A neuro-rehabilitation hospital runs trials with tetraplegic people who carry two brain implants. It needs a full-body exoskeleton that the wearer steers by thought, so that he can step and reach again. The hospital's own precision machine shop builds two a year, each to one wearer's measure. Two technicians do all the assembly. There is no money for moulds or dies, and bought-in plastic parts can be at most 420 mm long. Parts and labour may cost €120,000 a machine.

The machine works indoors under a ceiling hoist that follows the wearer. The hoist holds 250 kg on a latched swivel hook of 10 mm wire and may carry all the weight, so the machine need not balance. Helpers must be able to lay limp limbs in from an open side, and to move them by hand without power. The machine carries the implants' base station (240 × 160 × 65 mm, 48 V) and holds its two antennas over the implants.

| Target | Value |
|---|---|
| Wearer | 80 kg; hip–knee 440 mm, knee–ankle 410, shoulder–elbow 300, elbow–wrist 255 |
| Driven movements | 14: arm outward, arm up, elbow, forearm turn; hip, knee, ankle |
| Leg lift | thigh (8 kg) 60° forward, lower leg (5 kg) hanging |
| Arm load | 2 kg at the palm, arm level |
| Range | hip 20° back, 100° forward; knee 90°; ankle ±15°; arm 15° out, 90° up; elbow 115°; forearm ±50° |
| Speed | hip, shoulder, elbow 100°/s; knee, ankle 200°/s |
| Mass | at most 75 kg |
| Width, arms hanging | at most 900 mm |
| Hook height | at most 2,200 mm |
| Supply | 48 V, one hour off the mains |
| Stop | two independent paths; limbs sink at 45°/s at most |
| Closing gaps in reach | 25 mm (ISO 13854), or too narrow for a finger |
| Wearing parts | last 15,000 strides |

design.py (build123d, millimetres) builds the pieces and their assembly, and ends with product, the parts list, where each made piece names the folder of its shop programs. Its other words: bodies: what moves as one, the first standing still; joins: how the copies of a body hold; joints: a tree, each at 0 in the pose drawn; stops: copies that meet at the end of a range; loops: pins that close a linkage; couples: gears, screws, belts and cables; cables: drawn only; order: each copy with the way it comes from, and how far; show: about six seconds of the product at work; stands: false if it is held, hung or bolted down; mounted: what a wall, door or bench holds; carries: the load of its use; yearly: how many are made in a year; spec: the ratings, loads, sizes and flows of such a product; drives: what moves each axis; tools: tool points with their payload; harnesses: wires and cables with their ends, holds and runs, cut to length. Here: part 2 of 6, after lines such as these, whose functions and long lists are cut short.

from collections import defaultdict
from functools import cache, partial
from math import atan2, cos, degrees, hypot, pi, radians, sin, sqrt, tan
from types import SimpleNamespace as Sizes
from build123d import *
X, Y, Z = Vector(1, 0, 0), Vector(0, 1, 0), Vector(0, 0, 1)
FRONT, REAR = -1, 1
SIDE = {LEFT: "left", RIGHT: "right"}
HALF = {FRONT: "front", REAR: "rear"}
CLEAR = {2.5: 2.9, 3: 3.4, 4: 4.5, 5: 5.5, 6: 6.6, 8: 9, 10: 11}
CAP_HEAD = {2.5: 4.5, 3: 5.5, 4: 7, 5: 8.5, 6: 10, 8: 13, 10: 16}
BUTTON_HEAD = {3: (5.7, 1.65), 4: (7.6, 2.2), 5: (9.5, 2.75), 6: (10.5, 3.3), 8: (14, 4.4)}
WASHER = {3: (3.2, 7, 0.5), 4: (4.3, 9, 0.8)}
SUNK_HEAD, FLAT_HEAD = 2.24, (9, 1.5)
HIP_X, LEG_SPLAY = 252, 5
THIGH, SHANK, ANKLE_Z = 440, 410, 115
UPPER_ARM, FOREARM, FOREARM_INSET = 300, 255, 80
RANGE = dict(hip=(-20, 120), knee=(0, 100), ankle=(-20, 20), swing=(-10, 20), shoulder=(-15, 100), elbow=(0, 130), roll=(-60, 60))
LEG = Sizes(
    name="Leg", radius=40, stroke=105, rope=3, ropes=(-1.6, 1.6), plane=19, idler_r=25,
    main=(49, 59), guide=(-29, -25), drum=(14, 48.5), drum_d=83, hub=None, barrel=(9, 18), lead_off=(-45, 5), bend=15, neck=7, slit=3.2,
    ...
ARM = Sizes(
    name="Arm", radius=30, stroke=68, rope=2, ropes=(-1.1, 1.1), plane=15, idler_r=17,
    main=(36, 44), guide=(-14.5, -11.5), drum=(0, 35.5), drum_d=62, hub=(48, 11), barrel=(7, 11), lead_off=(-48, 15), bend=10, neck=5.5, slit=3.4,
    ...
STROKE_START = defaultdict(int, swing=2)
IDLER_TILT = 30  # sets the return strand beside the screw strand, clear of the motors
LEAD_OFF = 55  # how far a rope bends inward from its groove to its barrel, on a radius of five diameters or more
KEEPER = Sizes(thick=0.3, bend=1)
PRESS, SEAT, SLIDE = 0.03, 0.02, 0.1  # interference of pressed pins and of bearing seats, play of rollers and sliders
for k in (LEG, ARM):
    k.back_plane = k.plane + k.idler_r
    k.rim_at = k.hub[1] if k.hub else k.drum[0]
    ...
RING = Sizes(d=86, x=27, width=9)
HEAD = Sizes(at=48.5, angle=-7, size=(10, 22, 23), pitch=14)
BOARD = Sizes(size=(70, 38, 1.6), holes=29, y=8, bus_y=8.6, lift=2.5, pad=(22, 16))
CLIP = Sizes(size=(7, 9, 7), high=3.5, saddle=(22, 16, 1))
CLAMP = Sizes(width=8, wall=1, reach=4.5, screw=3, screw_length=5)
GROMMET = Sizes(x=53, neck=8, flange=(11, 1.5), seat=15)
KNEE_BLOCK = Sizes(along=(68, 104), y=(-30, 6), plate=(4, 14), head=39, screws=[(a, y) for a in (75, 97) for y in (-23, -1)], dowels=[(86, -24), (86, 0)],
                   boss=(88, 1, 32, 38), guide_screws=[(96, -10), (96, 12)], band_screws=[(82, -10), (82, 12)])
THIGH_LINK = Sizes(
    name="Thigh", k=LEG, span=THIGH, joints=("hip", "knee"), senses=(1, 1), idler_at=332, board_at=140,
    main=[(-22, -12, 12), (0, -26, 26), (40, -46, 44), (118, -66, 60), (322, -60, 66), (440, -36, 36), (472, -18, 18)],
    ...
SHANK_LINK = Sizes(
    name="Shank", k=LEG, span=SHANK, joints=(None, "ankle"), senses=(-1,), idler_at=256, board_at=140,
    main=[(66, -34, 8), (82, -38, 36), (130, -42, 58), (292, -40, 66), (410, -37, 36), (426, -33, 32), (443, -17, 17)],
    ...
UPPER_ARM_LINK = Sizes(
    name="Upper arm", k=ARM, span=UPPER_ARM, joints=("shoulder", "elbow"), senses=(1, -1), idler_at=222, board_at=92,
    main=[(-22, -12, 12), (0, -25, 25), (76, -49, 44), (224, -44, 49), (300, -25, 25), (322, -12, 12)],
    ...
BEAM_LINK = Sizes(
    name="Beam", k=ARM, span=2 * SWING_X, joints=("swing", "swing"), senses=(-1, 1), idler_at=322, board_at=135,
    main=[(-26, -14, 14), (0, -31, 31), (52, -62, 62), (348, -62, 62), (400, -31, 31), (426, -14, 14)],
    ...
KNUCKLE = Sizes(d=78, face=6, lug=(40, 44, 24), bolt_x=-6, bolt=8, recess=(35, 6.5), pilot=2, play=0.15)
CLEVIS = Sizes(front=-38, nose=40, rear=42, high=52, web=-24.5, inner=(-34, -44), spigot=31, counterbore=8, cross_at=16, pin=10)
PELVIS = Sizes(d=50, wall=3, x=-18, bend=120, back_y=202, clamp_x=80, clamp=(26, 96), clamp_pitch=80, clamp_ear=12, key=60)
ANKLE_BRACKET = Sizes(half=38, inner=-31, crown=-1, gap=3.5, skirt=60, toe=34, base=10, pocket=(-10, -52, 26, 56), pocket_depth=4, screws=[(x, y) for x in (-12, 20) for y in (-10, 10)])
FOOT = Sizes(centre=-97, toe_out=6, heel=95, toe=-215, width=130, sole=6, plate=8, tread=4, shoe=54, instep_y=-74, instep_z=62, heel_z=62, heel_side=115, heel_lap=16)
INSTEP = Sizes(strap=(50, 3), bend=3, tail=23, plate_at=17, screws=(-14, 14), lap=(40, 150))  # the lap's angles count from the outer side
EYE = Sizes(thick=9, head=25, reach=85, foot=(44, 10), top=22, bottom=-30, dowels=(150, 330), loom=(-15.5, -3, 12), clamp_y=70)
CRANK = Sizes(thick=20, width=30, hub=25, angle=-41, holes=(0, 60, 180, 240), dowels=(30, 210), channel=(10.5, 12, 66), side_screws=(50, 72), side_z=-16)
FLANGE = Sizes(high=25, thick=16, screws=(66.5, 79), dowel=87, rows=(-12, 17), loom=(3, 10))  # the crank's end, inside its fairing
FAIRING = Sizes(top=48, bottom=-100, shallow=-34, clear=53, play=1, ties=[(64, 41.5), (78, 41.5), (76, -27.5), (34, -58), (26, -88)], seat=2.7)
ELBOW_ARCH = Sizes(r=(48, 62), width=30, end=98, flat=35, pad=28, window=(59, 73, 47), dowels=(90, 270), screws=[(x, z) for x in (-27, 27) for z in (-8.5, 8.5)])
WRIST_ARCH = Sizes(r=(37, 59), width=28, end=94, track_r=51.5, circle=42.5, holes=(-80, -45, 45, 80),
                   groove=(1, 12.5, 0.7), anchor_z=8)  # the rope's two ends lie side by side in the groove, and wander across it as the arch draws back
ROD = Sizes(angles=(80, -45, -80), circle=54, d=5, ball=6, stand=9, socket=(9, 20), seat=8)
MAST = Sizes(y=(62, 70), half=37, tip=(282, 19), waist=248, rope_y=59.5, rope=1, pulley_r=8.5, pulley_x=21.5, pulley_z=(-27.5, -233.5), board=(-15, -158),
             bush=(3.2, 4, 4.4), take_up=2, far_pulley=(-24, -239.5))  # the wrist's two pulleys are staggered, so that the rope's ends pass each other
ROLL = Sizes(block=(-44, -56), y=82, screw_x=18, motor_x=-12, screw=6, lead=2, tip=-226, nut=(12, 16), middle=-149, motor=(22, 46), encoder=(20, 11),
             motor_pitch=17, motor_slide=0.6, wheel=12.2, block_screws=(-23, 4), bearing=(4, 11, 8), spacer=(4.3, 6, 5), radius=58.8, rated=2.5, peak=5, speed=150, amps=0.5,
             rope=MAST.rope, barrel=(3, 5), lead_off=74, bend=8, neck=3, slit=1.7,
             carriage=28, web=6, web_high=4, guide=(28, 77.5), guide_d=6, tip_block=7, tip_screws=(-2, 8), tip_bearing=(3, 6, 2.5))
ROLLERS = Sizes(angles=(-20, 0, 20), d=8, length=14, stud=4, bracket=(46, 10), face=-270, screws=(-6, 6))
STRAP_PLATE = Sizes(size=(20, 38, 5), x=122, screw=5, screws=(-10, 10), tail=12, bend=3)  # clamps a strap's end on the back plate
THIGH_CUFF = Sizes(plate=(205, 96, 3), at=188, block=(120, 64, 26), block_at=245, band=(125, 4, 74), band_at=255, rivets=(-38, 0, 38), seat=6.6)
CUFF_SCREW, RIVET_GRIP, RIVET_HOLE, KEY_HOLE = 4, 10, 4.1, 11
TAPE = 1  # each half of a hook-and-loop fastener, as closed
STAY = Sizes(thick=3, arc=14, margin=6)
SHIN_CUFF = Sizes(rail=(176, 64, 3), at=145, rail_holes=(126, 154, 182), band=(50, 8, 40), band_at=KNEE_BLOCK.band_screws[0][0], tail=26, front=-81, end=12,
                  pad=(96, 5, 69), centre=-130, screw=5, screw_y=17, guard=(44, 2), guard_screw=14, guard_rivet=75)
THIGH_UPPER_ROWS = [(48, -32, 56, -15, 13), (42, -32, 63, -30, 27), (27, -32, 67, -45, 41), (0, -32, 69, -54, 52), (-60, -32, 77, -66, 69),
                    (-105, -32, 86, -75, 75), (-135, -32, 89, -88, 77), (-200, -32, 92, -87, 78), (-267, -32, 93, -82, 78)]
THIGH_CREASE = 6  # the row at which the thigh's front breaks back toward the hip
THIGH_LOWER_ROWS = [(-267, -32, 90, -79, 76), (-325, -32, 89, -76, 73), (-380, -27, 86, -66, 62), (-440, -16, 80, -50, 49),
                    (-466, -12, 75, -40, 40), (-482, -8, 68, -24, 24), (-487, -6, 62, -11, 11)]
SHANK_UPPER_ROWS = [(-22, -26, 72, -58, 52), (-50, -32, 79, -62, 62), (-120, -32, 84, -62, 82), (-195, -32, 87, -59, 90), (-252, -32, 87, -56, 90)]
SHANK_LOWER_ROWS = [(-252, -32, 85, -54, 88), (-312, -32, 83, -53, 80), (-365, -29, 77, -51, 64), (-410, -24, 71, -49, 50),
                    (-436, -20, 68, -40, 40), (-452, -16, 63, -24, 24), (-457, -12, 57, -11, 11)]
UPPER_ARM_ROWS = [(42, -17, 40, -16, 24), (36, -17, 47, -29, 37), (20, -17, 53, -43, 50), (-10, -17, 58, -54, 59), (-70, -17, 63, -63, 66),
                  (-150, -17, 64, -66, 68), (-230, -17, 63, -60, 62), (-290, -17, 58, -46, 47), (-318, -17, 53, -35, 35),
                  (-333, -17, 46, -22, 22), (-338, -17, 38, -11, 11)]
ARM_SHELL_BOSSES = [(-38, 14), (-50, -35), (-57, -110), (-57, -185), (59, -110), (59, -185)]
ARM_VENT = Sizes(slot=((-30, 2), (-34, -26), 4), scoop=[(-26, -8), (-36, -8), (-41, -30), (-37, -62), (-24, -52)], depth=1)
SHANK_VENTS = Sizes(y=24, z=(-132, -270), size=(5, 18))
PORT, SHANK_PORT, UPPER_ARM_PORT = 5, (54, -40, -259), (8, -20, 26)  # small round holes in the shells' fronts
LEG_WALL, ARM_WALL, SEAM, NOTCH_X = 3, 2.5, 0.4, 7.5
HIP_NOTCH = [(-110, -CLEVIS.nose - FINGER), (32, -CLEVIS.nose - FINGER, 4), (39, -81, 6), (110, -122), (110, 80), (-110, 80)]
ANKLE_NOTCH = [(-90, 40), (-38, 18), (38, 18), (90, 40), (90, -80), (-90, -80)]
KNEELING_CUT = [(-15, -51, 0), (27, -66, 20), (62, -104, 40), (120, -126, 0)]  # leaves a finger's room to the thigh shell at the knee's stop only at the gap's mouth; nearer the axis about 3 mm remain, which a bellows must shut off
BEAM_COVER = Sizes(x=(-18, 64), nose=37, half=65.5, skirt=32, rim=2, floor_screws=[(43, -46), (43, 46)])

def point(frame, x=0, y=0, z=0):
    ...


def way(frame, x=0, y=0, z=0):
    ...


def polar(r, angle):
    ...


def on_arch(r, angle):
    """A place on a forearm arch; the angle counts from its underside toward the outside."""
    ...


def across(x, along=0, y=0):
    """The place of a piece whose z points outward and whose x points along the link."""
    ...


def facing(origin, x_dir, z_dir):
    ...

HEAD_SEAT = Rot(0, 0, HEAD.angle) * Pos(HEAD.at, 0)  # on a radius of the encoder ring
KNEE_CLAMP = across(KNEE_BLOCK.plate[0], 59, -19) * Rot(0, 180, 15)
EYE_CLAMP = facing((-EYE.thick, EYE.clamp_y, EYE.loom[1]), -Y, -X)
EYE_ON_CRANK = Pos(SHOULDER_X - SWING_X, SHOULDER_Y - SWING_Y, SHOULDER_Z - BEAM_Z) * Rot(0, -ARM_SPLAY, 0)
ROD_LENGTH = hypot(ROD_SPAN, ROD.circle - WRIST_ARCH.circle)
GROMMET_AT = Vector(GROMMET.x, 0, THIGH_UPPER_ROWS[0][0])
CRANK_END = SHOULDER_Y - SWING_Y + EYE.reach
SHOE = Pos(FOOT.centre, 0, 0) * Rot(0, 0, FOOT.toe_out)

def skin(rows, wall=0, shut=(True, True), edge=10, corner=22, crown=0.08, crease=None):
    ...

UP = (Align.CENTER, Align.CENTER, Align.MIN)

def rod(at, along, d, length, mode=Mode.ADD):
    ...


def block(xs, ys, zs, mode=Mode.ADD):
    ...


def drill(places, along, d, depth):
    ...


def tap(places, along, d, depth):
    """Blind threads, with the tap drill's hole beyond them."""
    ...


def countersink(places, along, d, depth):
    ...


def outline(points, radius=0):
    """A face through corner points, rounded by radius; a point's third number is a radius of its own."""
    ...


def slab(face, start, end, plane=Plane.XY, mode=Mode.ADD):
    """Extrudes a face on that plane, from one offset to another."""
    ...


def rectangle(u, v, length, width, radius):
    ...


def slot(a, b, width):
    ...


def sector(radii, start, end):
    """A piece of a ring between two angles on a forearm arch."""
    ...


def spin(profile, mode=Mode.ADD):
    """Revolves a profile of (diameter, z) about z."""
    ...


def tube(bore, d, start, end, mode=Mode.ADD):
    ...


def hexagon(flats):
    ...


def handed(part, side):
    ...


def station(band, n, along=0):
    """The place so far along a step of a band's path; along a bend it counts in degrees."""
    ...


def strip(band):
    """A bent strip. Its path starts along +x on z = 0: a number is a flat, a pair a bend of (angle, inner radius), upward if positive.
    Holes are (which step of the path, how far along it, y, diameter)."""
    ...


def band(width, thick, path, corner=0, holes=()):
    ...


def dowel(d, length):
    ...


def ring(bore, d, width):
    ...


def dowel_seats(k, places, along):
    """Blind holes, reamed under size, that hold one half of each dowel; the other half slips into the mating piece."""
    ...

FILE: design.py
def make_yoke(k):
    """Its two rollers run in the plates' slots and keep the screw from turning. Their lugs reach back beside the coupling,
    which clamps the spigot. A rope's barrel passes through the bore."""
    inner, outer, web = k.guide[1] - k.plane + 1, k.main[0] - k.plane - 1, k.yoke / 2 - k.yoke_web
    with BuildPart() as p:
        with BuildSketch() as face:
            add(rectangle((inner + outer) / 2, 0, outer - inner, k.yoke, 0))
            Circle(k.yoke_boss / 2)
            fillet([v for v in face.vertices() if abs(v.X) < k.yoke_boss / 2 and abs(abs(v.Y) - k.yoke / 2) < 0.01], 5.5)
        extrude(amount=k.yoke / 2, both=True)
        slab(rectangle(0, 0, k.coupling[0] + 3, 2 * k.yoke_boss, 0), -k.yoke, web, mode=Mode.SUBTRACT)
        rod((0, 0, web), -Z, k.spigot, k.grip)
        Hole(k.passage / 2)
        for x, along in ((inner, X), (outer, -X)):
            tap([(x, 0, 0)], along, k.stud, 2 * k.stud)
    return p.part


def rope_groove(k, radius, z):
    """A round seat for each of the two ropes, with a low ridge between them."""
    seat, floor = k.groove / 2, radius - k.rope / 2
    with BuildSketch(Plane.XZ, mode=Mode.PRIVATE) as section:
        add(rectangle(floor + k.ridge + seat, z, 2 * seat, seat, 0))
        for beside in k.ropes:
            add(slot((floor + seat / 2, z + beside), (floor + 2 * seat, z + beside), seat))
    revolve(section.sketch, Axis.Z, mode=Mode.SUBTRACT)


def return_pulley_profile(k):
    hub, rim = k.idler_w / 2, k.groove / 2 + 1
    half = [(k.needle - PRESS, hub - 0.3), (k.needle + 0.6, hub), (k.needle + 5, hub), (k.needle + 5, rim), (k.idler_d, rim)]
    return half + [(d, -z) for d, z in half[::-1]]


def make_return_pulley(k):
    with BuildPart() as p:
        spin(return_pulley_profile(k))
        rope_groove(k, k.idler_r, 0)
    return p.part


def make_fork(k):
    """Holds the return pulley, and its throat keeps the ropes in their seats. The tie stud in its end tensions them.
    The axle slides in by hand, once the pulley lies in the ropes' bight."""
    (wide, thick), gap, throat = k.fork, k.idler_w / 2 + 0.2, k.fork_reach - k.fork_end
    with BuildPart() as p:
        slab(outline([(-wide / 2 - 1, -thick / 2), (k.fork_reach, -thick / 2, KEEPER.bend), (k.fork_reach, thick / 2, KEEPER.bend), (-wide / 2 - 1, thick / 2)]), -wide / 2, wide / 2, Plane.XZ)
        slab(outline([(-wide, -gap), (throat, -gap, 2.2), (throat, gap, 2.2), (-wide, gap)]), -wide / 2, wide / 2, Plane.XZ, Mode.SUBTRACT)
        Hole((k.axle[0] + SEAT / 2) / 2)
        drill([(k.fork_reach, 0, 0)], -X, k.tie, k.fork_end + 1)
    return p.part


def axle_keeper(k):
    """A U round the fork, clamped under the shim pack. Its legs cover the axle's ends."""
    leg, base = k.fork_reach - KEEPER.bend + k.axle[0] / 4, k.fork[1] - 2 * KEEPER.bend
    return band(k.fork[1], KEEPER.thick, [leg, (90, KEEPER.bend), base, (90, KEEPER.bend), leg], 2, [(2, base / 2, 0, CLEAR[k.tie])])


def make_axle_keeper(k):
    return strip(axle_keeper(k))


def make_anchor_post(k, side):
    """An angle on the main plate: a dowel takes the ropes' pull, and a screw in its heel their moment. Its finger keeps the fork at its tilt.
    The tie stud runs along x, and z points to the plate."""
    a, base = k.post, k.main[0] - k.idler_x
    (near, far), (long, wide, thick) = a.y, a.heel
    flank = lambda z: (k.fork[0] / 2 + SLIDE) / cos(radians(IDLER_TILT)) - z * tan(radians(IDLER_TILT))
    with BuildPart() as p:
        block((0, a.thick), a.y, (-a.top, base))
        slab(outline([(0, base), (0, -a.top), (a.thick, -a.top), (a.thick, base - thick, 3.2), (a.thick + long, base - thick), (a.thick + long, base)]), -near - wide, -near, Plane.XZ)
        slab(outline([(flank(base), base), (far, base), (far, 2), (flank(2), 2)]), -a.finger, 0, Plane.YZ)
        drill([(0, 0, 0)], X, CLEAR[k.tie], a.thick)
        dowel_seats(k, [(a.dowel, 0, base)], -Z)
        drill([(*a.screw_at, base)], -Z, a.screw, thick + 1)
    return handed(p.part, side)


def joint_pin_profile(k):
    """Hollow for lightness, and at the swing joints for the loom. z = 0 lies under its head."""
    (head, high), seat, slip = k.pin_head, k.pin + PRESS, k.pin
    plate, end = k.main[0] - k.main[1], k.pin_end - k.main[1]
    return [(k.pin_bore, high - 2), (k.pin_bore + 4, high), (head - 1, high), (head, high - 0.5), (head, 0), (seat, 0), (seat, plate - 0.2), (slip, plate - 0.5),
            (slip, end + 0.7), (slip - 1.4, end), (k.pin_bore + 1, end), (k.pin_bore, end + 0.5)]


def make_joint_pin(k):
    with BuildPart() as p:
        spin(joint_pin_profile(k))
    return p.part


def make_pin_liner():
    """Keeps the arm's loom off the steel of the swing joint's pin. Its flared mouth lies in the pin's"""
    d, top, end = ARM.pin_bore - SLIDE, ARM.pin_head[1], ARM.pin_end - ARM.main[1]
    with BuildPart() as p:
        spin([(d, end), (d, top - 2), (d + 4, top), (d + 3.4, top + 0.4), (d - 1, top - 1.8), (d - 1, end)])
    return p.part


def drum_profile(k):
    """z counts as the link's x does."""
    (a, b), seat = k.drum, k.bearing[1] - SEAT
    start = [(k.hub[0] - 1, a), (k.hub[0], a + 0.5), k.hub, (k.drum_d, k.hub[1])] if k.hub else [(k.drum_d - 0.8, a), (k.drum_d, a + 0.4)]
    return [*start, (k.drum_d, b - 0.4), (k.drum_d - 0.8, b), (seat + 1, b), (seat, b - 0.5), (seat, k.seats[1]), (seat - 4, k.seats[1]),
            (seat - 4, k.seats[0]), (seat, k.seats[0]), (seat, a + 0.5), (seat + 1, a)]


def lead_offs(k):
    """Where the ropes' ends leave a drum's front and back groove: each end runs on along +y, and z points out of the nearer face."""
    return [Pos(0, 0, z) * Rot(0, 0, angle) * Rot(over, 0, 0) for z, angle, over in zip((k.plane, k.back_plane), k.lead_off, (180, 0))]


def round_the_bend(k, angle):
    return Pos(k.radius - k.bend, 0) * Rot(0, 0, angle) * Pos(k.bend, 0)


def barrel_seat(k):
    """The place of a barrel, counted from its lead-off."""
    return round_the_bend(k, LEAD_OFF) * facing((0, k.neck, 0), Z, Y)


def anchor_plan(k):
    """The channel that bends a rope inward from its groove, and the pocket for its barrel, with the shoulder's corners relieved."""
    wide, long, r = k.barrel[0] + SLIDE, k.barrel[1] + k.slit / 2, k.slit / 2
    floor = lambda angle, out=0, on=0: (round_the_bend(k, angle) * Pos(out - (k.rope + SLIDE) / 2, on)).position
    seat = round_the_bend(k, LEAD_OFF) * Pos(0, k.neck)
    with BuildSketch(mode=Mode.PRIVATE) as plan:
        with BuildLine():
            RadiusArc(floor(0, r, -k.slit), floor(0, 0, -r), r)
            Line(floor(0, 0, -r), floor(0))
            ThreePointArc(floor(0), floor(LEAD_OFF / 2), floor(LEAD_OFF))
            Polyline(*(floor(LEAD_OFF, *at) for at in ((0, 0), (0, k.neck + r), (k.slit, k.neck + r), (k.slit, 0), (k.bend, 0))), floor(0, k.bend, -k.slit), floor(0, r, -k.slit))
        make_face()
        add(seat * slot((-wide / 2, r), (wide / 2, r), k.slit))
        add(seat * rectangle(0, long / 2, wide, long, r))
    return plan.sketch


def hub_relief(k):
    """Room in an arm drum's hub for the shank of the cutter that mills the channel."""
    with BuildSketch(mode=Mode.PRIVATE) as plan:
        add(anchor_plan(k))
        offset(amount=0.6)
    return plan.sketch


def make_drum(k, side):
    """The joint's rope pulley and bearing hub, bolted to the neighbouring link. The ropes' ends are laid in from its two faces.
    The ends of the curved groove on -x meet the link's two stop pins."""
    span = k.stop_arc - degrees(0.9 / k.stop_r)
    with BuildPart() as p:
        spin(drum_profile(k))
        for z in (k.plane, k.back_plane):
            rope_groove(k, k.radius, z)
        tap(hub_places(k, k.drum[0], range(k.hub_index[0], 360, k.hub_index[1])), Z, k.hub_screw, k.hub_tap)
        dowel_seats(k, [(*polar(k.hub_circle, a), k.drum[0]) for a in k.hub_dowels], Z)
        for start in lead_offs(k):
            slab(anchor_plan(k), -k.barrel[0] / 2, k.plane, Plane(start), Mode.SUBTRACT)
        if k.hub:
            slab(hub_relief(k), k.plane - 4, k.plane, Plane(lead_offs(k)[0]), Mode.SUBTRACT)
        with BuildSketch(Plane.XY.offset(k.drum[1])):
            with BuildLine(mode=Mode.PRIVATE):
                track = CenterArc((0, 0), k.stop_r, 180 - span / 2, span)
            SlotArc(track.edge(), k.stop_pin[0] + 1)
        extrude(amount=-k.stop_depth, mode=Mode.SUBTRACT)
    return handed(p.part, side)


def make_encoder_ring():
    return ring(LEG.drum_d + SLIDE, RING.d, RING.width)


def make_read_head():
    with BuildPart() as p:
        slab(rectangle(0, 0, *HEAD.size[:2], 1.5), -HEAD.size[2], 0)
        drill([(0, y, 0) for y in (-HEAD.pitch / 2, HEAD.pitch / 2)], -Z, 3, 8)
    return p.part


def peg_holes(x, y, turn, pins):
    """For the pegs of a Micro-Fit socket whose mouth lies there, facing that way."""
    drill([point(Pos(x, y, 0) * Rot(0, 0, turn), -4.58, v) for v in ((-2.35, 2.35) if pins > 3 else (0,))], Z, 3, BOARD.size[2])


def make_drive_board():
    with BuildPart() as p:
        slab(rectangle(0, 0, *BOARD.size[:2], 2), 0, BOARD.size[2])
        with GridLocations(0, BOARD.holes, 1, 2):
            Hole(1.6)
        for s in (-1, 1):
            peg_holes(BOARD.size[0] / 2, s * BOARD.bus_y, 0, 4)
        peg_holes(-BOARD.size[0] / 2, 0, 180, 3)
    return p.part


def make_board_carrier():
    """Holds a drive board off the plate; the heat pad lies in its window, and the parts under the board beside its ears."""
    with BuildPart() as p:
        with BuildSketch():
            RectangleRounded(BOARD.pad[0] + 10, BOARD.pad[1] + 5, 2)
            RectangleRounded(9, BOARD.size[1], 3)
            RectangleRounded(BOARD.pad[0] + 1, BOARD.pad[1] + 1, 1, mode=Mode.SUBTRACT)
        extrude(amount=BOARD.lift)
        with GridLocations(0, BOARD.holes, 1, 2):
            Hole(CLEAR[3] / 2)
    return p.part


def make_heat_pad():
    with BuildPart() as p:
        Box(*BOARD.pad, BOARD.lift, align=UP)
    return p.part


def make_cable_clip(k):
    with BuildPart() as p:
        Box(*CLIP.size, align=UP)
        fillet(p.edges().filter_by(Axis.X).group_by(Axis.Z)[-1], 3)
        drill([(-CLIP.size[0] / 2, 0, CLIP.high)], X, k.clip, CLIP.size[0])
    return p.part


def make_tube_clip():
    """A leg's cable clip on a saddle, which is bedded on the pelvis tube's bend."""
    long, wide, thin = CLIP.saddle
    with BuildPart() as p:
        add(make_cable_clip(LEG))
        slab(rectangle(0, 0, long, wide, 3), -4 * thin, 0)
        with Locations((0, -PELVIS.bend, -PELVIS.d / 2 - thin)):
            Torus(PELVIS.bend, PELVIS.d / 2, mode=Mode.SUBTRACT)
    return p.part


def clamp_screw(k, place=Location(), z=0):
    return point(place, 0, k.clip / 2 + CLAMP.reach, z)


def make_loom_clamp(k):
    """A P-clip. The loom runs along x, and the screw draws the two tabs on +y together."""
    middle, half = k.clip / 2 + CLAMP.wall, CLAMP.width / 2
    end = clamp_screw(k)[1] + half
    with BuildPart() as p:
        slab(outline([(-half, 0), (half, 0), (half, end, 3), (-half, end, 3)]), 0, 2 * CLAMP.wall)
        rod((-half, 0, middle), X, 2 * middle, CLAMP.width)
        drill([(-half, 0, middle)], X, k.clip, CLAMP.width)
        drill([clamp_screw(k)], Z, CLEAR[CLAMP.screw], 2 * CLAMP.wall)
    return p.part


def make_grommet():
    """Grips the leg's loom where the two halves of the thigh shell close on its neck. z = 0 lies on the shell's top."""
    d, high = GROMMET.flange
    with BuildPart() as p:
        spin([(LEG.clip, 1), (LEG.clip + 1, 2 * high), (GROMMET.neck, 2 * high), (d, high), (d, 0), (GROMMET.neck, 0), (GROMMET.neck, -LEG_WALL), (d, -LEG_WALL),
              (d, -LEG_WALL - high), (LEG.clip, -LEG_WALL - high)])
    return p.part


# ---------------------------------------------------------------- the links' plates

def stroke(k, joint):
    return k.radius * radians(RANGE[joint][1] - RANGE[joint][0])


def barrel_angle(k, joint, sense, angle):
    """Where the drum's +x stands on the link at that joint angle. It is bolted on so that both ropes keep some wrap before their lead-offs."""
    first, every = k.hub_index
    return sense * angle + first + every * round((180 - sense * sum(RANGE[joint]) / 2 - first) / every)


def stop_places(k, joint, sense):
    """The stop pins for the low and the high end of the range."""
    return [polar(k.stop_r, barrel_angle(k, joint, sense, end) + 180 - s * sense * k.stop_arc / 2) for s, end in zip((-1, 1), RANGE[joint])]


def ends_of(link):
    """For each actuator of a link: its joint, and the place on the plates from which its sizes count."""
    return [(joint, end) for joint, end in zip(link.joints, (Location(), Pos(link.span, 0) * Rot(0, 0, 180))) if joint]


def tensioner_line(link):
    """From the return pulley's middle to its post. It halves the angle between the two strands, so that each runs in within 2 degrees."""
    return Pos(link.idler_at, link.k.idler_y) * Rot(0, 0, -round(strand_angle(link) / 2, 1))


def strand_angle(link):
    return degrees(atan2(2 * (link.k.radius - link.k.idler_r * cos(radians(IDLER_TILT))), link.idler_at))


def on_rim(link, along, half):
    """A place on the main plate's front or rear edge, with x across the plate."""
    (a, u), (b, v) = next(((p[0], p[1 + (half == REAR)]), (q[0], q[1 + (half == REAR)])) for p, q in zip(link.main, link.main[1:]) if q[0] > along)
    return facing((sum(link.k.main) / 2, u + (v - u) * (along - a) / (b - a), -along), X, Vector(0, b - a, v - u) * half)


def link_plate(link, rows, windows, thick):
    """The outline, windows, roller slots and housing holes that both plates of a link have. The slots outlast the stroke by what the rope stretches."""
    k, half = link.k, thick / 2
    slab(outline([(a, y) for a, y, _ in rows] + [(a, y) for a, _, y in rows[::-1]], 10), -half, half)
    for window in windows:
        slab(rectangle(*window, 5.5), -half, half, mode=Mode.SUBTRACT)
    for joint, end in ends_of(link):
        far = k.yoke_at + STROKE_START[joint] + round(stroke(k, joint), 1)
        slab(end * slot((k.yoke_at - k.overrun, -k.radius), (far + k.overrun, -k.radius), k.roller[0] + SLIDE), -half, half, mode=Mode.SUBTRACT)
        drill([point(end, k.housing_at + k.mount_z[0], y - k.radius, half) for y in (-k.mount_y, k.mount_y)], -Z, CLEAR[k.mount], thick)


def make_main_plate(link):
    k = link.k
    thick = k.main[1] - k.main[0]
    top = thick / 2
    with BuildPart() as p:
        link_plate(link, link.main, link.main_windows, thick)
        for (joint, end), sense in zip(ends_of(link), link.senses):
            drill([point(end, z=top)], -Z, k.pin, thick)
            drill([point(end, *at, top) for at in stop_places(k, joint, sense)], -Z, k.stop_pin[0] - SEAT, thick)
            post, foot = end * tensioner_line(link) * Pos(k.post_reach, 0, top), end * Pos(k.housing_at + k.mount_z[1], -k.radius, top)
            drill([point(post, *k.post.screw_at)], -Z, CLEAR[k.post.screw], thick)
            drill([point(foot, 0, y) for y in (-k.mount_y, k.mount_y)], -Z, CLEAR[k.mount], thick)
            drill([point(post, k.post.dowel), point(foot, 0, -k.dowel_y), point(foot, 0, k.dowel_y)], -Z, k.dowel_hole, thick)
            drill([point(end, link.board_at, BOARD.y + y, top) for y in (-BOARD.holes / 2, BOARD.holes / 2)], -Z, 3, thick)
            slab(end * rectangle(*k.lead_window, 5.5), -top, top, mode=Mode.SUBTRACT)
            if link is BEAM_LINK:
                drill([point(end, *at, top) for at in BEAM_COVER.floor_screws], -Z, 4, thick)
            if k is LEG:
                drill([point(end * HEAD_SEAT, 0, y, top) for y in (-HEAD.pitch / 2, HEAD.pitch / 2)], -Z, CLEAR[3], thick)
        drill([(*at, top) for at in link.bolts], -Z, CLEAR[6], thick)
        drill([(*at, top) for at in link.dowels], -Z, k.dowel_hole, thick)
        drill([(*at, top) for at in link.taps], -Z, 4, thick)
    return p.part


def make_guide_plate(link):
    k = link.k
    thick = k.guide[1] - k.guide[0]
    with BuildPart() as p:
        link_plate(link, link.guide, link.guide_windows, thick)
        drill([(*at, thick / 2) for at in link.shell_screws], -Z, k.lid_screw, thick)
        drill([(*at, thick / 2) for at in link.cuff_screws + link.rail_screws], -Z, CUFF_SCREW, thick)
        drill([clamp_screw(k, Pos(a, y) * Rot(0, 0, turn), thick / 2) for a, y, turn in link.clamps], -Z, CLAMP.screw, thick)
        if link is SHANK_LINK:
            drill([(*at, thick / 2) for at in KNEE_BLOCK.guide_screws], -Z, CLEAR[5], thick)
            drill([(*at, thick / 2) for at in KNEE_BLOCK.band_screws], -Z, CLEAR[6], thick)
    return p.part


# ---------------------------------------------------------------- legs

def hub_places(k, z, angles=None):
    return [(*polar(k.hub_circle, a), z) for a in angles or k.hub_holes]


def drum_pilot():
    """The spigot that centres a link in a leg drum's bore, with room inside for the lock nut."""
    face = LEG.drum[0]
    rod((0, 0, face), Z, LEG.bearing[1] - KNUCKLE.play, KNUCKLE.pilot)
    drill([(0, 0, face + KNUCKLE.pilot)], -Z, KNUCKLE.recess[0], KNUCKLE.recess[1] + KNUCKLE.pilot)


def make_knuckle():
    """Joins a hip or ankle drum to its clevis. z counts as the link's x does."""
    long, wide, high = KNUCKLE.lug
    with BuildPart() as p:
        rod((0, 0, KNUCKLE.face), Z, KNUCKLE.d, LEG.drum[0] - KNUCKLE.face)
        slab(rectangle(0, 0, long, wide, 3), KNUCKLE.face - high, KNUCKLE.face)
        drum_pilot()
        countersink(hub_places(LEG, KNUCKLE.face), Z, LEG.hub_screw, 10)
        drill([(0, -wide / 2, KNUCKLE.bolt_x)], Y, KNUCKLE.bolt + 0.4, wide)
    return p.part


def clevis_bolt_hole(frame, thread):
    ear = KNUCKLE.lug[1] / 2 + SLIDE / 2
    drill([point(frame, KNUCKLE.bolt_x, CLEVIS.front)], Y, CAP_HEAD[KNUCKLE.bolt] + 1, CLEVIS.counterbore)
    drill([point(frame, KNUCKLE.bolt_x, CLEVIS.front)], Y, KNUCKLE.bolt + 0.4, -CLEVIS.front)
    tap([point(frame, KNUCKLE.bolt_x, ear)], Y, KNUCKLE.bolt, thread)


def make_hip_clevis():
    """Its nose is round about the hip axis, so that the thigh shell's ledge never comes nearer than a finger's gap.
    Its height leaves that gap behind the hip too, at the rear stop. The right hip has it upside down."""
    ear, face, half = KNUCKLE.lug[1] / 2 + SLIDE / 2, KNUCKLE.face, CLEVIS.high / 2
    with BuildPart() as p:
        slab(outline([(face, CLEVIS.front, 3), (face, -ear), (CLEVIS.web, -ear, 6.5), (CLEVIS.web, ear, 6.5), (face, ear), (face, CLEVIS.rear),
                      (CLEVIS.inner[1], CLEVIS.rear), (CLEVIS.inner[1], 10, 20), (CLEVIS.inner[0], CLEVIS.front, 8)]), -half, half)
        slab(rectangle(face - 40, 0, 80, CLEVIS.high, 12), -CLEVIS.rear, -CLEVIS.front, Plane.XZ, Mode.INTERSECT)
        slab(slot((0, 0), (CLEVIS.rear, 0), 2 * CLEVIS.nose), CLEVIS.inner[1], face, Plane.YZ, Mode.INTERSECT)
        rod((PELVIS.x, CLEVIS.rear, 0), Y, PELVIS.d - 2 * PELVIS.wall - 0.2, CLEVIS.spigot)
        clevis_bolt_hole(Location(), 20)
        drill([(PELVIS.x, CLEVIS.rear + CLEVIS.cross_at, half)], -Z, CLEVIS.pin, CLEVIS.high)
    return p.part


def make_cross_pin():
    return dowel(CLEVIS.pin, PELVIS.d)


def make_knee_link(side):
    """Reaches from the knee drum through the slot in the thigh shell, and stands between the shank's two plates.
    Two dowels take the knee's torque into the main plate; the shin band is screwed to its inner boss."""
    b = KNEE_BLOCK
    with BuildPart() as p:
        with BuildSketch(Plane.XY.offset(b.plate[0])) as face:
            Circle(b.head)
            rear = b.boss[1] + b.boss[3] / 2
            add(outline([(0, b.y[0]), (b.along[1], b.y[0], 5), (b.along[1], rear, 5), (b.along[0], rear, 20), (0, 28)]))
            fillet([v for v in face.vertices() if 10 < v.X < b.head - 1], 12)
        extrude(amount=b.plate[1] - b.plate[0])
        slab(rectangle(sum(b.along) / 2, sum(b.y) / 2, b.along[1] - b.along[0], b.y[1] - b.y[0], 5), b.plate[1], LEG.main[0])
        slab(rectangle(*b.boss, 5), LEG.guide[1], b.plate[0])
        drum_pilot()
        Hole(KNUCKLE.recess[0] / 2)
        countersink(hub_places(LEG, b.plate[0]), Z, LEG.hub_screw, 12)
        tap([(*at, LEG.main[0]) for at in b.screws], -Z, 6, 12)
        dowel_seats(LEG, [(*at, LEG.main[0]) for at in b.dowels], -Z)
        tap([(*at, LEG.guide[1]) for at in b.guide_screws], Z, 5, 10)
        tap([(*at, LEG.guide[1]) for at in b.band_screws], Z, 6, 14)
        drill([clamp_screw(LEG, across(0).inverse() * KNEE_CLAMP)], Z, CLAMP.screw, b.plate[1] - b.plate[0])
    return handed(p.part, side)

def make_ankle_bracket(side):
    """Stands on the foot plate; its ears take the ankle's knuckle at the leg's splay. The origin is on the ankle axis.
    Its top is round about that axis, and turns in the shank shell's arch with a gap that no finger enters."""
    b, leg, ear = ANKLE_BRACKET, Rot(0, -LEG_SPLAY, 0), KNUCKLE.lug[1] / 2 + SLIDE / 2
    floor = FOOT.sole + FOOT.plate - ANKLE_Z
    top, skirt = (point(leg, KNUCKLE.face, 0, z)[::2] for z in (b.half, -b.skirt))
    with BuildPart() as p:
        slab(outline([(b.inner, floor), (b.toe, floor), (b.toe, floor + b.base + 4, 4), (*skirt, 12), (*top, 0), (b.inner, top[1])]), -b.half, b.half, Plane.XZ)
        slab(outline([(-ear, 40), (-ear, floor + b.base, 6.5), (ear, floor + b.base, 6.5), (ear, 40)]), CLEVIS.web, b.toe, Plane.YZ, Mode.SUBTRACT)
        slab(Pos(0, b.crown) * sector((b.half + SLIDE, 2 * b.half), -90, 90), b.inner, b.toe, Plane.YZ, Mode.SUBTRACT)
        slab(rectangle(*b.pocket, 5), b.half - b.pocket_depth, b.half, Plane.XZ, Mode.SUBTRACT)
        clevis_bolt_hole(leg, b.half)
        drill([(*at, floor) for at in b.screws], Z, CLEAR[6], b.base)
    return handed(p.part, side)


def foot_outline(tab):
    half, b = FOOT.width / 2, ANKLE_BRACKET
    corners = [(half - 8, FOOT.heel, 35), (8 - half, FOOT.heel, 35), *((-half - 19, FOOT.instep_y + y, 50) for y in (28, -28)), (8 - half, FOOT.toe, 30), (half - 8, FOOT.toe, 30)]
    points = [(*point(SHOE, x, y)[:2], r) for x, y, r in corners]
    if tab:
        return outline(points + [(-14, -105, 30), (b.toe + 3, -b.half - 6, 10), (b.toe + 3, b.half + 4, 10), (-32, b.half + 12, 12)])
    return outline(points + [(*point(SHOE, half - 8, FOOT.instep_y)[:2], 0)])


def make_foot_plate():
    with BuildPart() as p:
        slab(foot_outline(True), -FOOT.plate / 2, FOOT.plate / 2)
        drill([(*at, FOOT.plate / 2) for at in ANKLE_BRACKET.screws], -Z, 6, FOOT.plate)
        drill([point(SHOE, *at, FOOT.plate / 2) for at in INSTEP_SCREWS], -Z, STRAP_PLATE.screw, FOOT.plate)
    return p.part


def make_sole():
    with BuildPart() as p:
        slab(foot_outline(True), -FOOT.sole / 2, FOOT.sole / 2)
    return p.part


def make_tread():
    with BuildPart() as p:
        slab(rectangle(0, (FOOT.heel + FOOT.toe) / 2, 2 * FOOT.shoe - 2, FOOT.heel - FOOT.toe - 4, 32), 0, FOOT.tread)
    return p.part


def cuff(width, thick, radius, flat, fixings, hole, liner, stay_arc=STAY.arc, key_holes=()):
    """Its ends lap on the far side, and close by hook and loop. A stay clamps its middle to the limb's frame,
    and a foam liner of (thickness, arc to each side) covers the stay and the sunk heads.
    The screws of a mount that the cuff covers are reached through key holes in all three."""
    lap, inside = radius + thick + 2 * TAPE, radius - STAY.thick
    flank = (liner[1], inside - liner[0])
    wrap = band(width, thick, [flat, (180, radius), flat, (180, (radius + lap) / 2), flat, (35, lap)], holes=[(2, flat / 2, y, hole) for y in fixings])
    wrap.stay = band(width - 2 * STAY.margin, STAY.thick, [(stay_arc, inside), flat, (stay_arc, inside)], holes=[(1, flat / 2, y, hole) for y in fixings])
    wrap.liner = band(width - STAY.margin, liner[0], [6, flank, flat, flank, 6], 5, [])
    wrap.tapes = [band(width, TAPE, [flat, (35, lap - n * TAPE)]) for n in (2, 1)]
    wrap.fixings = fixings
    for layer in (wrap, wrap.stay, wrap.liner):
        for x, y in key_holes:
            n = (len(layer.path) - 1) // 2 + (1 if x > 0 else -1)
            arc, r = layer.path[n]
            angle = degrees((abs(x) - flat / 2) / (r + layer.thick / 2))
            layer.holes.append((n, angle if x > 0 else arc - angle, y, KEY_HOLE))
    return wrap


def middle_of(band):
    """The middle of a band's middle flat."""
    n = (len(band.path) - 1) // 2
    return station(band, n, band.path[n] / 2)


def make_stay(wrap, d):
    with BuildPart() as p:
        add(strip(wrap.stay))
        for y in wrap.fixings:
            with Locations(middle_of(wrap.stay) * Pos(0, y, STAY.thick)):
                CounterSinkHole(d / 2, SUNK_HEAD * d / 2, counter_sink_angle=90)
    return p.part


def make_liner(wrap):
    return strip(wrap.liner)


def instep_lengths():
    """The strap comes up from the inner side of the shoe. The flap is drawn over it from the outer side, and holds by hook and loop."""
    (start, end), flat = INSTEP.lap, 4
    over, lean = FOOT.shoe + INSTEP.strap[1] + 2 * TAPE, radians(start)
    shoulder = (FOOT.shoe - over * cos(lean) - flat * sin(lean)) / (1 - cos(lean))
    rise = (over - shoulder) * sin(lean) - flat * cos(lean)
    tail, holes = [INSTEP.tail, (90, INSTEP.bend)], [*((0, STRAP_PLATE.tail, y, CLEAR[STRAP_PLATE.screw]) for y in INSTEP.screws), (2, HEEL_RIVET, 0, RIVET_HOLE)]
    strap = band(*INSTEP.strap, [*tail, FOOT.instep_z, (start - 180, FOOT.shoe)], 4, holes)
    flap = band(*INSTEP.strap, [*tail, FOOT.instep_z + rise, (-start, shoulder), flat, (start - end, over), 10], 4, holes)
    return strap, flap, [band(INSTEP.strap[0], TAPE, [(end - start - 5, over - n * TAPE)]) for n in (2, 1)]


INSTEP_SCREWS = [(s * (FOOT.shoe + INSTEP.plate_at), FOOT.instep_y + y) for s in SIDE for y in INSTEP.screws]
HEEL_RIVET = FOOT.heel_z - FOOT.sole - FOOT.plate - 6
INSTEP_STRAP, INSTEP_FLAP, INSTEP_TAPES = instep_lengths()
HEEL_STRAP = band(44, 4, [FOOT.heel_side, (180, FOOT.shoe + 3), FOOT.heel_side], 12, [(0, FOOT.heel_lap, 0, RIVET_HOLE), (2, FOOT.heel_side - FOOT.heel_lap, 0, RIVET_HOLE)])
THIGH_BAND = cuff(*THIGH_CUFF.band, 20, THIGH_CUFF.rivets, RIVET_HOLE, (5, 30), 18, [(y, a - THIGH_CUFF.band_at) for a, y in THIGH_LINK.cuff_screws])
SHIN_X = LEG.guide[0] - LEG_WALL - SHIN_CUFF.rail[2]
SHIN_REACH = SHIN_X - SHIN_CUFF.band[1] - SHIN_CUFF.band[2] - SHIN_CUFF.centre
SHIN_BAND = band(*SHIN_CUFF.band[:2], [SHIN_CUFF.tail - SHIN_CUFF.front - SHIN_CUFF.band[2], (90, SHIN_CUFF.band[2]), SHIN_REACH + SHIN_CUFF.end], 5,
                 [(2, SHIN_REACH - back, s * SHIN_CUFF.screw_y, SHIN_CUFF.screw) for back in (0, SHIN_CUFF.guard_screw) for s in (-1, 1)])
SHIN_PAD = cuff(*SHIN_CUFF.pad, 20, [2 * n * SHIN_CUFF.screw_y for n in (-1, 0, 1)], CLEAR[SHIN_CUFF.screw], (5, 85))
SHIN_PAD.holes.append((3, SHIN_CUFF.guard_rivet, 0, RIVET_HOLE))


def shin_guard():
    """Laps over the shin band's end, comes down on the pad at 45 degrees, and follows it round the inside of the shin."""
    c, lean, lap = SHIN_CUFF, sqrt(0.5), 48
    on_pad, past = SHIN_PAD.path[3][1] + SHIN_PAD.thick, c.end - SHIN_PAD.path[2] / 2
    tighter = (c.band[1] + past) * lean / (1 - lean)
    path = [lap, (45, on_pad - tighter), (tighter + c.band[1] - past) * lean, (c.guard_rivet - 42, on_pad), 16]
    return band(*c.guard, path, 15, [(0, lap - c.end - c.guard_screw, 0, CLEAR[c.screw]), (3, c.guard_rivet - 45, 0, RIVET_HOLE)])


SHIN_GUARD = shin_guard()


def make_instep_strap():
    return strip(INSTEP_STRAP)


def make_instep_flap():
    return strip(INSTEP_FLAP)


def make_loop_tape(tapes):
    return strip(tapes[0])


def make_hook_tape(tapes):
    return strip(tapes[1])


def make_heel_strap():
    return strip(HEEL_STRAP)


def make_thigh_band():
    return strip(THIGH_BAND)


def make_shin_band():
    with BuildPart() as p:
        add(strip(SHIN_BAND))
        countersink([(SHIN_CUFF.tail - y, 0, SHIN_BAND.thick) for _, y in KNEE_BLOCK.band_screws], -Z, 6, SHIN_BAND.thick)
    return p.part


def make_shin_guard():
    return strip(SHIN_GUARD)


def make_shin_pad():
    return strip(SHIN_PAD)


def make_thigh_rail():
    long, wide, thick = THIGH_CUFF.plate
    with BuildPart() as p:
        slab(outline([(-long / 2, -24), (24 - long / 2, -wide / 2), (long / 2, -wide / 2), (long / 2, wide / 2), (24 - long / 2, wide / 2), (-long / 2, 24)], 6), 0, thick)
        drill([(a - THIGH_CUFF.at, y, 0) for a, y in THIGH_LINK.cuff_screws + THIGH_LINK.rail_screws], Z, CLEAR[CUFF_SCREW], thick)
    return p.part


def make_thigh_block():
    long, wide, thick = THIGH_CUFF.block
    places = [(a - THIGH_CUFF.block_at, y, 0) for a, y in THIGH_LINK.cuff_screws]
    with BuildPart() as p:
        slab(rectangle(0, 0, long, wide, 8), 0, thick)
        fillet(p.edges().group_by(Axis.Z)[0], 5)
        middle = THIGH_CUFF.band_at - THIGH_CUFF.block_at
        slab(rectangle(middle, 0, 90, 20, 4), RIVET_GRIP - THIGH_BAND.thick, thick, mode=Mode.SUBTRACT)
        drill([(middle + a, 0, 0) for a in THIGH_CUFF.rivets], Z, RIVET_HOLE, thick)
        drill(places, Z, CLEAR[CUFF_SCREW], thick)
        drill(places, Z, 10, thick - THIGH_CUFF.seat + WASHER[CUFF_SCREW][2])
    return p.part


def make_shin_rail():
    long, wide, thick = SHIN_CUFF.rail
    with BuildPart() as p:
        slab(rectangle(0, 0, long, wide, 5), -thick / 2, thick / 2)
        drill([(a - SHIN_CUFF.at, y, -thick / 2) for last, y in SHANK_LINK.rail_screws for a in (*SHIN_CUFF.rail_holes, last)], Z, CLEAR[CUFF_SCREW], thick)
        drill([(a - SHIN_CUFF.at, y, -thick / 2) for a, y in KNEE_BLOCK.band_screws], Z, CLEAR[6], thick)
    return p.part


def notched_skin(rows, shut, notch, axis_z, arch=0, crease=None):
    """A leg shell that steps back on its inner side round a clevis, with a hole for the knuckle."""
    faces = []
    for wall in (0, LEG_WALL):
        with BuildSketch(mode=Mode.PRIVATE) as face:
            add(outline(notch))
            if wall:
                offset(amount=wall)
            if arch:
                Circle(arch + wall)
        faces.append(Pos(0, axis_z) * face.sketch)
    with BuildPart(mode=Mode.PRIVATE) as room:
        add(skin(rows, LEG_WALL, shut, crease=crease))
        slab(faces[1], -60, NOTCH_X + LEG_WALL, Plane.YZ, Mode.SUBTRACT)
    add(skin(rows, crease=crease))
    slab(faces[0], -60, NOTCH_X, Plane.YZ, Mode.SUBTRACT)
    add(room.part, mode=Mode.SUBTRACT)
    drill([(0, 0, axis_z)], X, KNUCKLE.d + 2, NOTCH_X + LEG_WALL + 0.5)


def head_groove(start, end):
    """Lets a leg shell slide on over the guide plate's screw heads."""
    slab(slot(start, end, FLAT_HEAD[0] + 1), LEG.guide[0] - FLAT_HEAD[1] - 0.2, LEG.guide[0] + 1, Plane.YZ, Mode.SUBTRACT)


def shank_vent(z):
    slab(rectangle(SHANK_VENTS.y, z, *SHANK_VENTS.size, 2), LEG.main[1], 100, Plane.YZ, Mode.SUBTRACT)


def shell_holes(link, rows):
    inner = LEG.guide[0] - LEG_WALL
    here = lambda places: [(inner, y, -a) for a, y in places if rows[-1][0] < -a < rows[0][0]]
    countersink(here(link.shell_screws), X, 4, LEG_WALL + 1)
    drill([(x - 1, y, z) for x, y, z in here(link.cuff_screws + link.rail_screws)], X, CLEAR[CUFF_SCREW] + 0.5, LEG_WALL + 2)
    for _, y, z in here(point(end, LEG.housing_at + LEG.mount_z[0], -LEG.radius - LEG.mount_y)[:2] for _, end in ends_of(link)):
        head_groove((0, z), (y, z))


@cache
def upper_thigh_skin():
    with BuildPart() as p:
        notched_skin(THIGH_UPPER_ROWS, (True, False), HIP_NOTCH, 0, crease=THIGH_CREASE)
        rod(GROMMET_AT, -Z, GROMMET.seat, LEG_WALL + 2)
        drill([GROMMET_AT], -Z, GROMMET.neck, LEG_WALL)
        drill([GROMMET_AT - Z * LEG_WALL], -Z, GROMMET.flange[0] + 0.4, 5)
        shell_holes(THIGH_LINK, THIGH_UPPER_ROWS)
    return p.part


@cache
def lower_thigh_skin():
    with BuildPart() as p:
        add(skin(THIGH_LOWER_ROWS))
        add(skin(THIGH_LOWER_ROWS, LEG_WALL, (False, True)), mode=Mode.SUBTRACT)
        sweep_of_link = outline([(-42, -THIGH - 8), (-52, -THIGH - 70), (90, -THIGH - 70), (90, -THIGH + 50), (0, -THIGH + 36)])
        slab(sweep_of_link, KNEE_BLOCK.plate[0] - 7, KNEE_BLOCK.plate[1] + 1.5, Plane.YZ, Mode.SUBTRACT)
        shell_holes(THIGH_LINK, THIGH_LOWER_ROWS)
    return p.part


@cache
def upper_shank_skin():
    with BuildPart() as p:
        for wall, mode in ((0, Mode.ADD), (LEG_WALL, Mode.SUBTRACT)):
            with BuildPart(mode=mode):
                add(skin(SHANK_UPPER_ROWS, wall, (True, False)))
                drill([(-60, 0, 0)], X, 103 + 2 * wall, 180)
                slab(outline([*((y - wall, z - wall, r) for y, z, r in KNEELING_CUT), (120, 0), (KNEELING_CUT[0][0] - wall, 0)]), -60, 120, Plane.YZ, Mode.SUBTRACT)
        block((KNEE_BLOCK.plate[0] - 10, KNEE_BLOCK.plate[1] + 2), (KNEE_BLOCK.y[0] - 3, 27), (-75, -30), Mode.SUBTRACT)  # the knee link and the loom pass here
        shell_holes(SHANK_LINK, SHANK_UPPER_ROWS)
        shank_vent(SHANK_VENTS.z[0])
        drill([(LEG.guide[0] + 1, y, -a) for a, y in KNEE_BLOCK.band_screws], -X, CLEAR[6] + 0.4, LEG_WALL + 2)
        head_groove(*((y, -a) for a, y in KNEE_BLOCK.guide_screws))
    return p.part


@cache
def lower_shank_skin():
    with BuildPart() as p:
        notched_skin(SHANK_LOWER_ROWS, (False, True), ANKLE_NOTCH, -SHANK, ANKLE_BRACKET.half + ANKLE_BRACKET.gap)
        shell_holes(SHANK_LINK, SHANK_LOWER_ROWS)
        shank_vent(SHANK_VENTS.z[1])
        drill([SHANK_PORT], -Y, PORT, 30)
    return p.part


def half_of(whole, side, half):
    with BuildPart() as p:
        add(whole)
        block((-300, 300), (half * SEAM / 2, half * 300), (-600, 200), Mode.INTERSECT)
    return handed(p.part, side)


def make_upper_thigh_shell(side, half):
    return half_of(upper_thigh_skin(), side, half)


def make_lower_thigh_shell(side, half):
    return half_of(lower_thigh_skin(), side, half)


def make_upper_shank_shell(side, half):
    return half_of(upper_shank_skin(), side, half)


def make_lower_shank_shell(side, half):
    return half_of(lower_shank_skin(), side, half)


# ---------------------------------------------------------------- arms

CRANK_BAR = Rot(0, 0, CRANK.angle)
CRANK_SCREWS = [(x, CRANK_END, z) for x in FLANGE.screws for z in FLANGE.rows]
CRANK_DOWELS = [(FLANGE.dowel, CRANK_END, z) for z in FLANGE.rows]


def crank_plan(grow_hub, grow_bar):
    """The crank seen from above, grown by a cover's play and wall."""
    with BuildSketch(mode=Mode.PRIVATE) as plan:
        Circle(CRANK.hub + grow_hub)
        add(CRANK_BAR * rectangle(80, 0, 160, CRANK.width + 2 * grow_bar, 0))
        fillet([v for v in plan.vertices() if hypot(v.X, v.Y) < 40 and abs(abs((CRANK_BAR.inverse() * Pos(v)).position.Y) - CRANK.width / 2 - grow_bar) < 0.01], 25 - grow_bar)
        add(rectangle(0, CRANK_END - 100, 400, 200, 0), mode=Mode.SUBTRACT)
    return plan.sketch


def make_crank(side):
    """Hangs under the swing drum; the arm's loom lies in the channel in its top.
    Its end stands up as a flange: two rows of screws take the arm's moment, and two dowels its twist."""
    wide, deep, long = CRANK.channel
    with BuildPart() as p:
        slab(crank_plan(0, 0), -CRANK.thick, FLANGE.high)
        block((-200, 200), (CRANK_END + FLANGE.thick, 100), (0, FLANGE.high), Mode.SUBTRACT)
        slab(CRANK_BAR * slot((-2, 0), (long, 0), wide), -deep, 0, mode=Mode.SUBTRACT)
        drill([point(CRANK_BAR, long, 0, FLANGE.loom[0])], way(CRANK_BAR, 1), FLANGE.loom[1], long)
        drill(hub_places(ARM, 0, CRANK.holes), -Z, CLEAR[ARM.hub_screw], CRANK.thick)
        drill(hub_places(ARM, 0, CRANK.dowels), -Z, ARM.dowel_hole, CRANK.thick)
        tap(CRANK_SCREWS, Y, 6, 12)
        dowel_seats(ARM, CRANK_DOWELS, Y)
        for s in HALF:
            tap([point(CRANK_BAR, a, s * (CRANK.width / 2 + 1), CRANK.side_z) for a in CRANK.side_screws], way(CRANK_BAR, y=-s), 3, 8)
    return handed(p.part, side)


def make_shoulder_eye(side):
    """Reaches from the crank into the top of the upper arm, and holds the shoulder's drum. The loom sweeps over its smooth inner face."""
    e = EYE
    with BuildPart() as p:
        with BuildSketch(Plane.YZ):
            Circle(e.head)
            add(outline([(0, -e.head), (e.reach - e.foot[1], e.bottom), (e.reach, e.bottom), (e.reach, e.top), (0, e.head)]))
        extrude(amount=-e.foot[0])
        block((-e.foot[0], -e.thick), (-e.head - 1, e.reach - e.foot[1]), (-40, 40), Mode.SUBTRACT)
        countersink([point(across(0), *at) for at in hub_places(ARM, -e.thick)], X, ARM.hub_screw, e.thick)
        drill([clamp_screw(ARM, EYE_CLAMP)], X, CLAMP.screw, e.thick)
        drill([point(across(0), *at) for at in hub_places(ARM, 0, e.dowels)], -X, ARM.dowel_hole, e.thick)
        drill([point(EYE_ON_CRANK.inverse(), *at) for at in CRANK_SCREWS], -Y, CLEAR[6], e.foot[1])
        drill([point(EYE_ON_CRANK.inverse(), *at) for at in CRANK_DOWELS], -Y, ARM.dowel_hole, e.foot[1])
        drill([(e.loom[0], e.reach, e.loom[1])], -Y, e.loom[2], e.foot[1])
    return handed(p.part, side)


@cache
def fairing_skin():
    f, w = FAIRING, ARM_WALL
    bar, rearward = Plane(CRANK_BAR * Plane.XZ.location), Vector(way(CRANK_BAR, y=1))
    ties = lambda y: [point(CRANK_BAR, a, y, z) for a, z in f.ties]
    flank = lambda g: outline([(-40, f.top - g), (-40, f.bottom + g), (34 - g, f.bottom + g, 8 - g), (52 - g, f.shallow + g, 22 + g), (170, f.shallow + g), (170, f.top - g)])
    with BuildPart() as room:
        slab(crank_plan(f.play, 0), f.bottom, f.top)
        slab(flank(w), -60, 60, bar, Mode.INTERSECT)
        drill([(0, 0, 0)], Z, 2 * (f.clear + w), f.top)
        drill(ties(-30), rearward, 10, 60)
    with BuildPart() as p:
        slab(crank_plan(f.play + w, w), f.bottom - 1, f.top + 1)
        slab(flank(0), -60, 60, bar, Mode.INTERSECT)
        drill([(0, 0, -1)], Z, 2 * f.clear, 2 * f.top)
        add(room.part, mode=Mode.SUBTRACT)
        drill([point(CRANK_BAR, a, -30, CRANK.side_z) for a in CRANK.side_screws], rearward, CLEAR[3], 60)
        drill(ties(0), rearward, 2.3, 10)
        drill(ties(0), -rearward, CLEAR[3], f.seat)
        drill(ties(-f.seat), -rearward, 6.4, 20)
        drill(hub_places(ARM, f.bottom, CRANK.holes), Z, 8, w)  # the key reaches the crank's screws through these
    return p.part


def make_shoulder_fairing(side, half):
    with BuildPart() as p:
        add(fairing_skin())
        slab(CRANK_BAR * rectangle(0, half * (50 + SEAM / 2), 400, 100, 0), -200, 200, mode=Mode.INTERSECT)
    return handed(p.part, side)


def elbow_opening():
    slab(slot((0, -UPPER_ARM), (0, -UPPER_ARM - 60), 65), -30, 1.5, Plane.YZ, Mode.SUBTRACT)


@cache
def upper_arm_skin(wall=0):
    rows = [(z, x0 - 10, *rest) for z, x0, *rest in UPPER_ARM_ROWS]
    return skin(rows, wall, edge=4, corner=16)


@cache
def upper_arm_shell():
    rim = ARM.guide[0]
    with BuildPart() as room:
        add(upper_arm_skin(ARM_WALL))
        for y, z in ARM_SHELL_BOSSES:
            slab(slot((y, z), (1.4 * y, z), 8), rim - 1, rim + 14, Plane.YZ, Mode.SUBTRACT)
    with BuildPart() as p:
        add(upper_arm_skin())
        add(room.part, mode=Mode.SUBTRACT)
        block((-60, rim), (-100, 100), (-400, 100), Mode.SUBTRACT)
        slab(outline([(-22, -20), (90, -62), (90, 70), (-41, 70)]), rim - 1, 1.5, Plane.YZ, Mode.SUBTRACT)  # the shoulder eye swings here
        elbow_opening()
        slab(slot(*ARM_VENT.slot), 40, 80, Plane.YZ, Mode.SUBTRACT)
        with BuildPart(mode=Mode.SUBTRACT):
            slab(outline(ARM_VENT.scoop, 2), 40, 80, Plane.YZ)
            add(upper_arm_skin(ARM_VENT.depth), mode=Mode.SUBTRACT)
        drill([UPPER_ARM_PORT], -Y, PORT, 40)
        drill([(rim, y, z) for y, z in ARM_SHELL_BOSSES], X, 2.3, 10)
    return p.part


def make_upper_arm_shell(side):
    return handed(upper_arm_shell(), side)


def make_upper_arm_cover():
    """The flat inner side of the upper arm; the housings' screw heads show through it. Its middle plane is x = 0."""
    k, link = ARM, UPPER_ARM_LINK
    with BuildPart() as p:
        add(upper_arm_skin())
        block((-ARM_WALL / 2, ARM_WALL / 2), (-100, 100), (-400, 100), Mode.INTERSECT)
        elbow_opening()
        drill([(-2, y, z) for y, z in ARM_SHELL_BOSSES] + [(-2, y, -a) for a, y in link.shell_screws], X, CLEAR[3], 4)
        tips = [clamp_screw(k, Pos(a, y) * Rot(0, 0, turn)) for a, y, turn in link.clamps]
        drill([(-2, y, -a) for a, y, _ in tips], X, CLEAR[CLAMP.screw], 4)  # room for the tips of the loom clamps' screws
        heads = [point(end, k.housing_at + k.mount_z[0], y - k.radius) for _, end in ends_of(link) for y in (-k.mount_y, k.mount_y)]
        drill([(-2, y, -a) for a, y, _ in heads], X, BUTTON_HEAD[k.mount][0] + 0.9, 4)
    return p.part


def make_elbow_arch():
    a, half = ELBOW_ARCH, ELBOW_ARCH.width / 2
    holes = [(FOREARM_INSET, y, -along) for along, y, _ in hub_places(ARM, 0)]
    lines = [(0, 0, 0), *((0, y, z) for _, y, z in holes)]
    with BuildPart() as p:
        with BuildSketch() as face:
            add(sector(a.r, -a.end, 90))
            add(outline([(a.r[0], -a.pad, 5), (FOREARM_INSET, -a.pad), (FOREARM_INSET, a.pad), (60, a.pad, 6), (a.flat + 6, a.r[1], 14), (-a.flat, a.r[1], 6), (-45, 40), (0, 20), (a.r[0], 0)]))
            Circle(a.r[0], mode=Mode.SUBTRACT)
            add(rectangle(sum(a.window[:2]) / 2, 0, a.window[1] - a.window[0], a.window[2], 3.2), mode=Mode.SUBTRACT)
        extrude(amount=half, both=True)
        drill(holes, -X, CLEAR[ARM.hub_screw], 10)
        drill([(FOREARM_INSET, y, -along) for along, y, _ in hub_places(ARM, 0, a.dowels)], -X, ARM.dowel_hole, 10)
        drill(lines, X, 7.5, a.window[0] + 1)  # the screws go in through these
        drill(lines, -X, 8, a.r[1])  # and drill and key through these
        drill([(FOREARM_INSET, 0, 0)], -X, CLAMP.screw, 10)
        for s in (-1, 1):
            tap([(*on_arch(ROD.circle, angle), s * half) for angle in ROD.angles], -s * Z, 4, 8)
        tap([(x, a.r[1], z) for x, z in a.screws], -Y, 5, 10)
    return p.part


def wrist_arch_profile():
    a, half = WRIST_ARCH, WRIST_ARCH.width / 2
    (bore, d), (land, wide, deep) = (2 * r for r in a.r), a.groove
    return [(bore, -half), (d, -half), (d, half - land - wide), (d - 2 * deep, half - land - wide), (d - 2 * deep, half - land), (d, half - land), (d, half), (bore, half)]


WRIST_LEAD_OFFS = [Pos(0, 0, WRIST_ARCH.anchor_z) * Rot(0, 0, 90 - s * ROLL.lead_off) * Rot(90 + 90 * s, 0, 0) for s in (1, -1)]


def make_wrist_arch():
    """Rolls on three rollers in its track, and is the drum of the roll's rope."""
    a, half, track = WRIST_ARCH, WRIST_ARCH.width / 2, ROLLERS.d + SLIDE
    with BuildPart() as p:
        spin(wrist_arch_profile())
        slab(sector((10, 80), -a.end, a.end), -half, half, mode=Mode.INTERSECT)
        tube(2 * a.track_r - track, 2 * a.track_r + track, -half, ROLLERS.length - half, Mode.SUBTRACT)
        for s in (-1, 1):
            tap([(*on_arch(a.circle, angle), s * half) for angle in a.holes], -s * Z, 4, 9)
        for start in WRIST_LEAD_OFFS:
            slab(start * anchor_plan(ROLL), -ROLL.barrel[0] / 2, half, mode=Mode.SUBTRACT)
    return p.part


def make_ball_stud():
    """The ball's centre is the origin."""
    with BuildPart() as p:
        Sphere(ROD.ball / 2)
        rod((0, 0, 0), -Z, 2.6, ROD.stand)
        slab(hexagon(7), -ROD.stand, 3 - ROD.stand)
        rod((0, 0, -ROD.stand), -Z, 4, 6.5)
    return p.part


def make_ball_socket():
    d, long = ROD.socket
    with BuildPart() as p:
        spin([(0, -1.5), (d - 1, -1.5), (d, -0.5), (d, 6), (d - 1.5, 8), (d - 1.5, long), (ROD.d + 0.1, long), (ROD.d + 0.1, ROD.seat), (0, ROD.seat)])
        Sphere(ROD.ball / 2 + 0.03, mode=Mode.SUBTRACT)
    return p.part


def make_forearm_rod():
    return ring(ROD.d - 2, ROD.d, ROD_LENGTH - 2 * ROD.seat)


MAST_PULLEYS = [MAST.far_pulley] + [(s * MAST.pulley_x, z) for s, z in ((-1, MAST.pulley_z[0]), (1, MAST.pulley_z[0]), (1, MAST.pulley_z[1]))]
TENSION_PULLEY = MAST_PULLEYS[2]  # slides in a slot to tension the roll's rope
ROPE_X = MAST.pulley_x + MAST.pulley_r
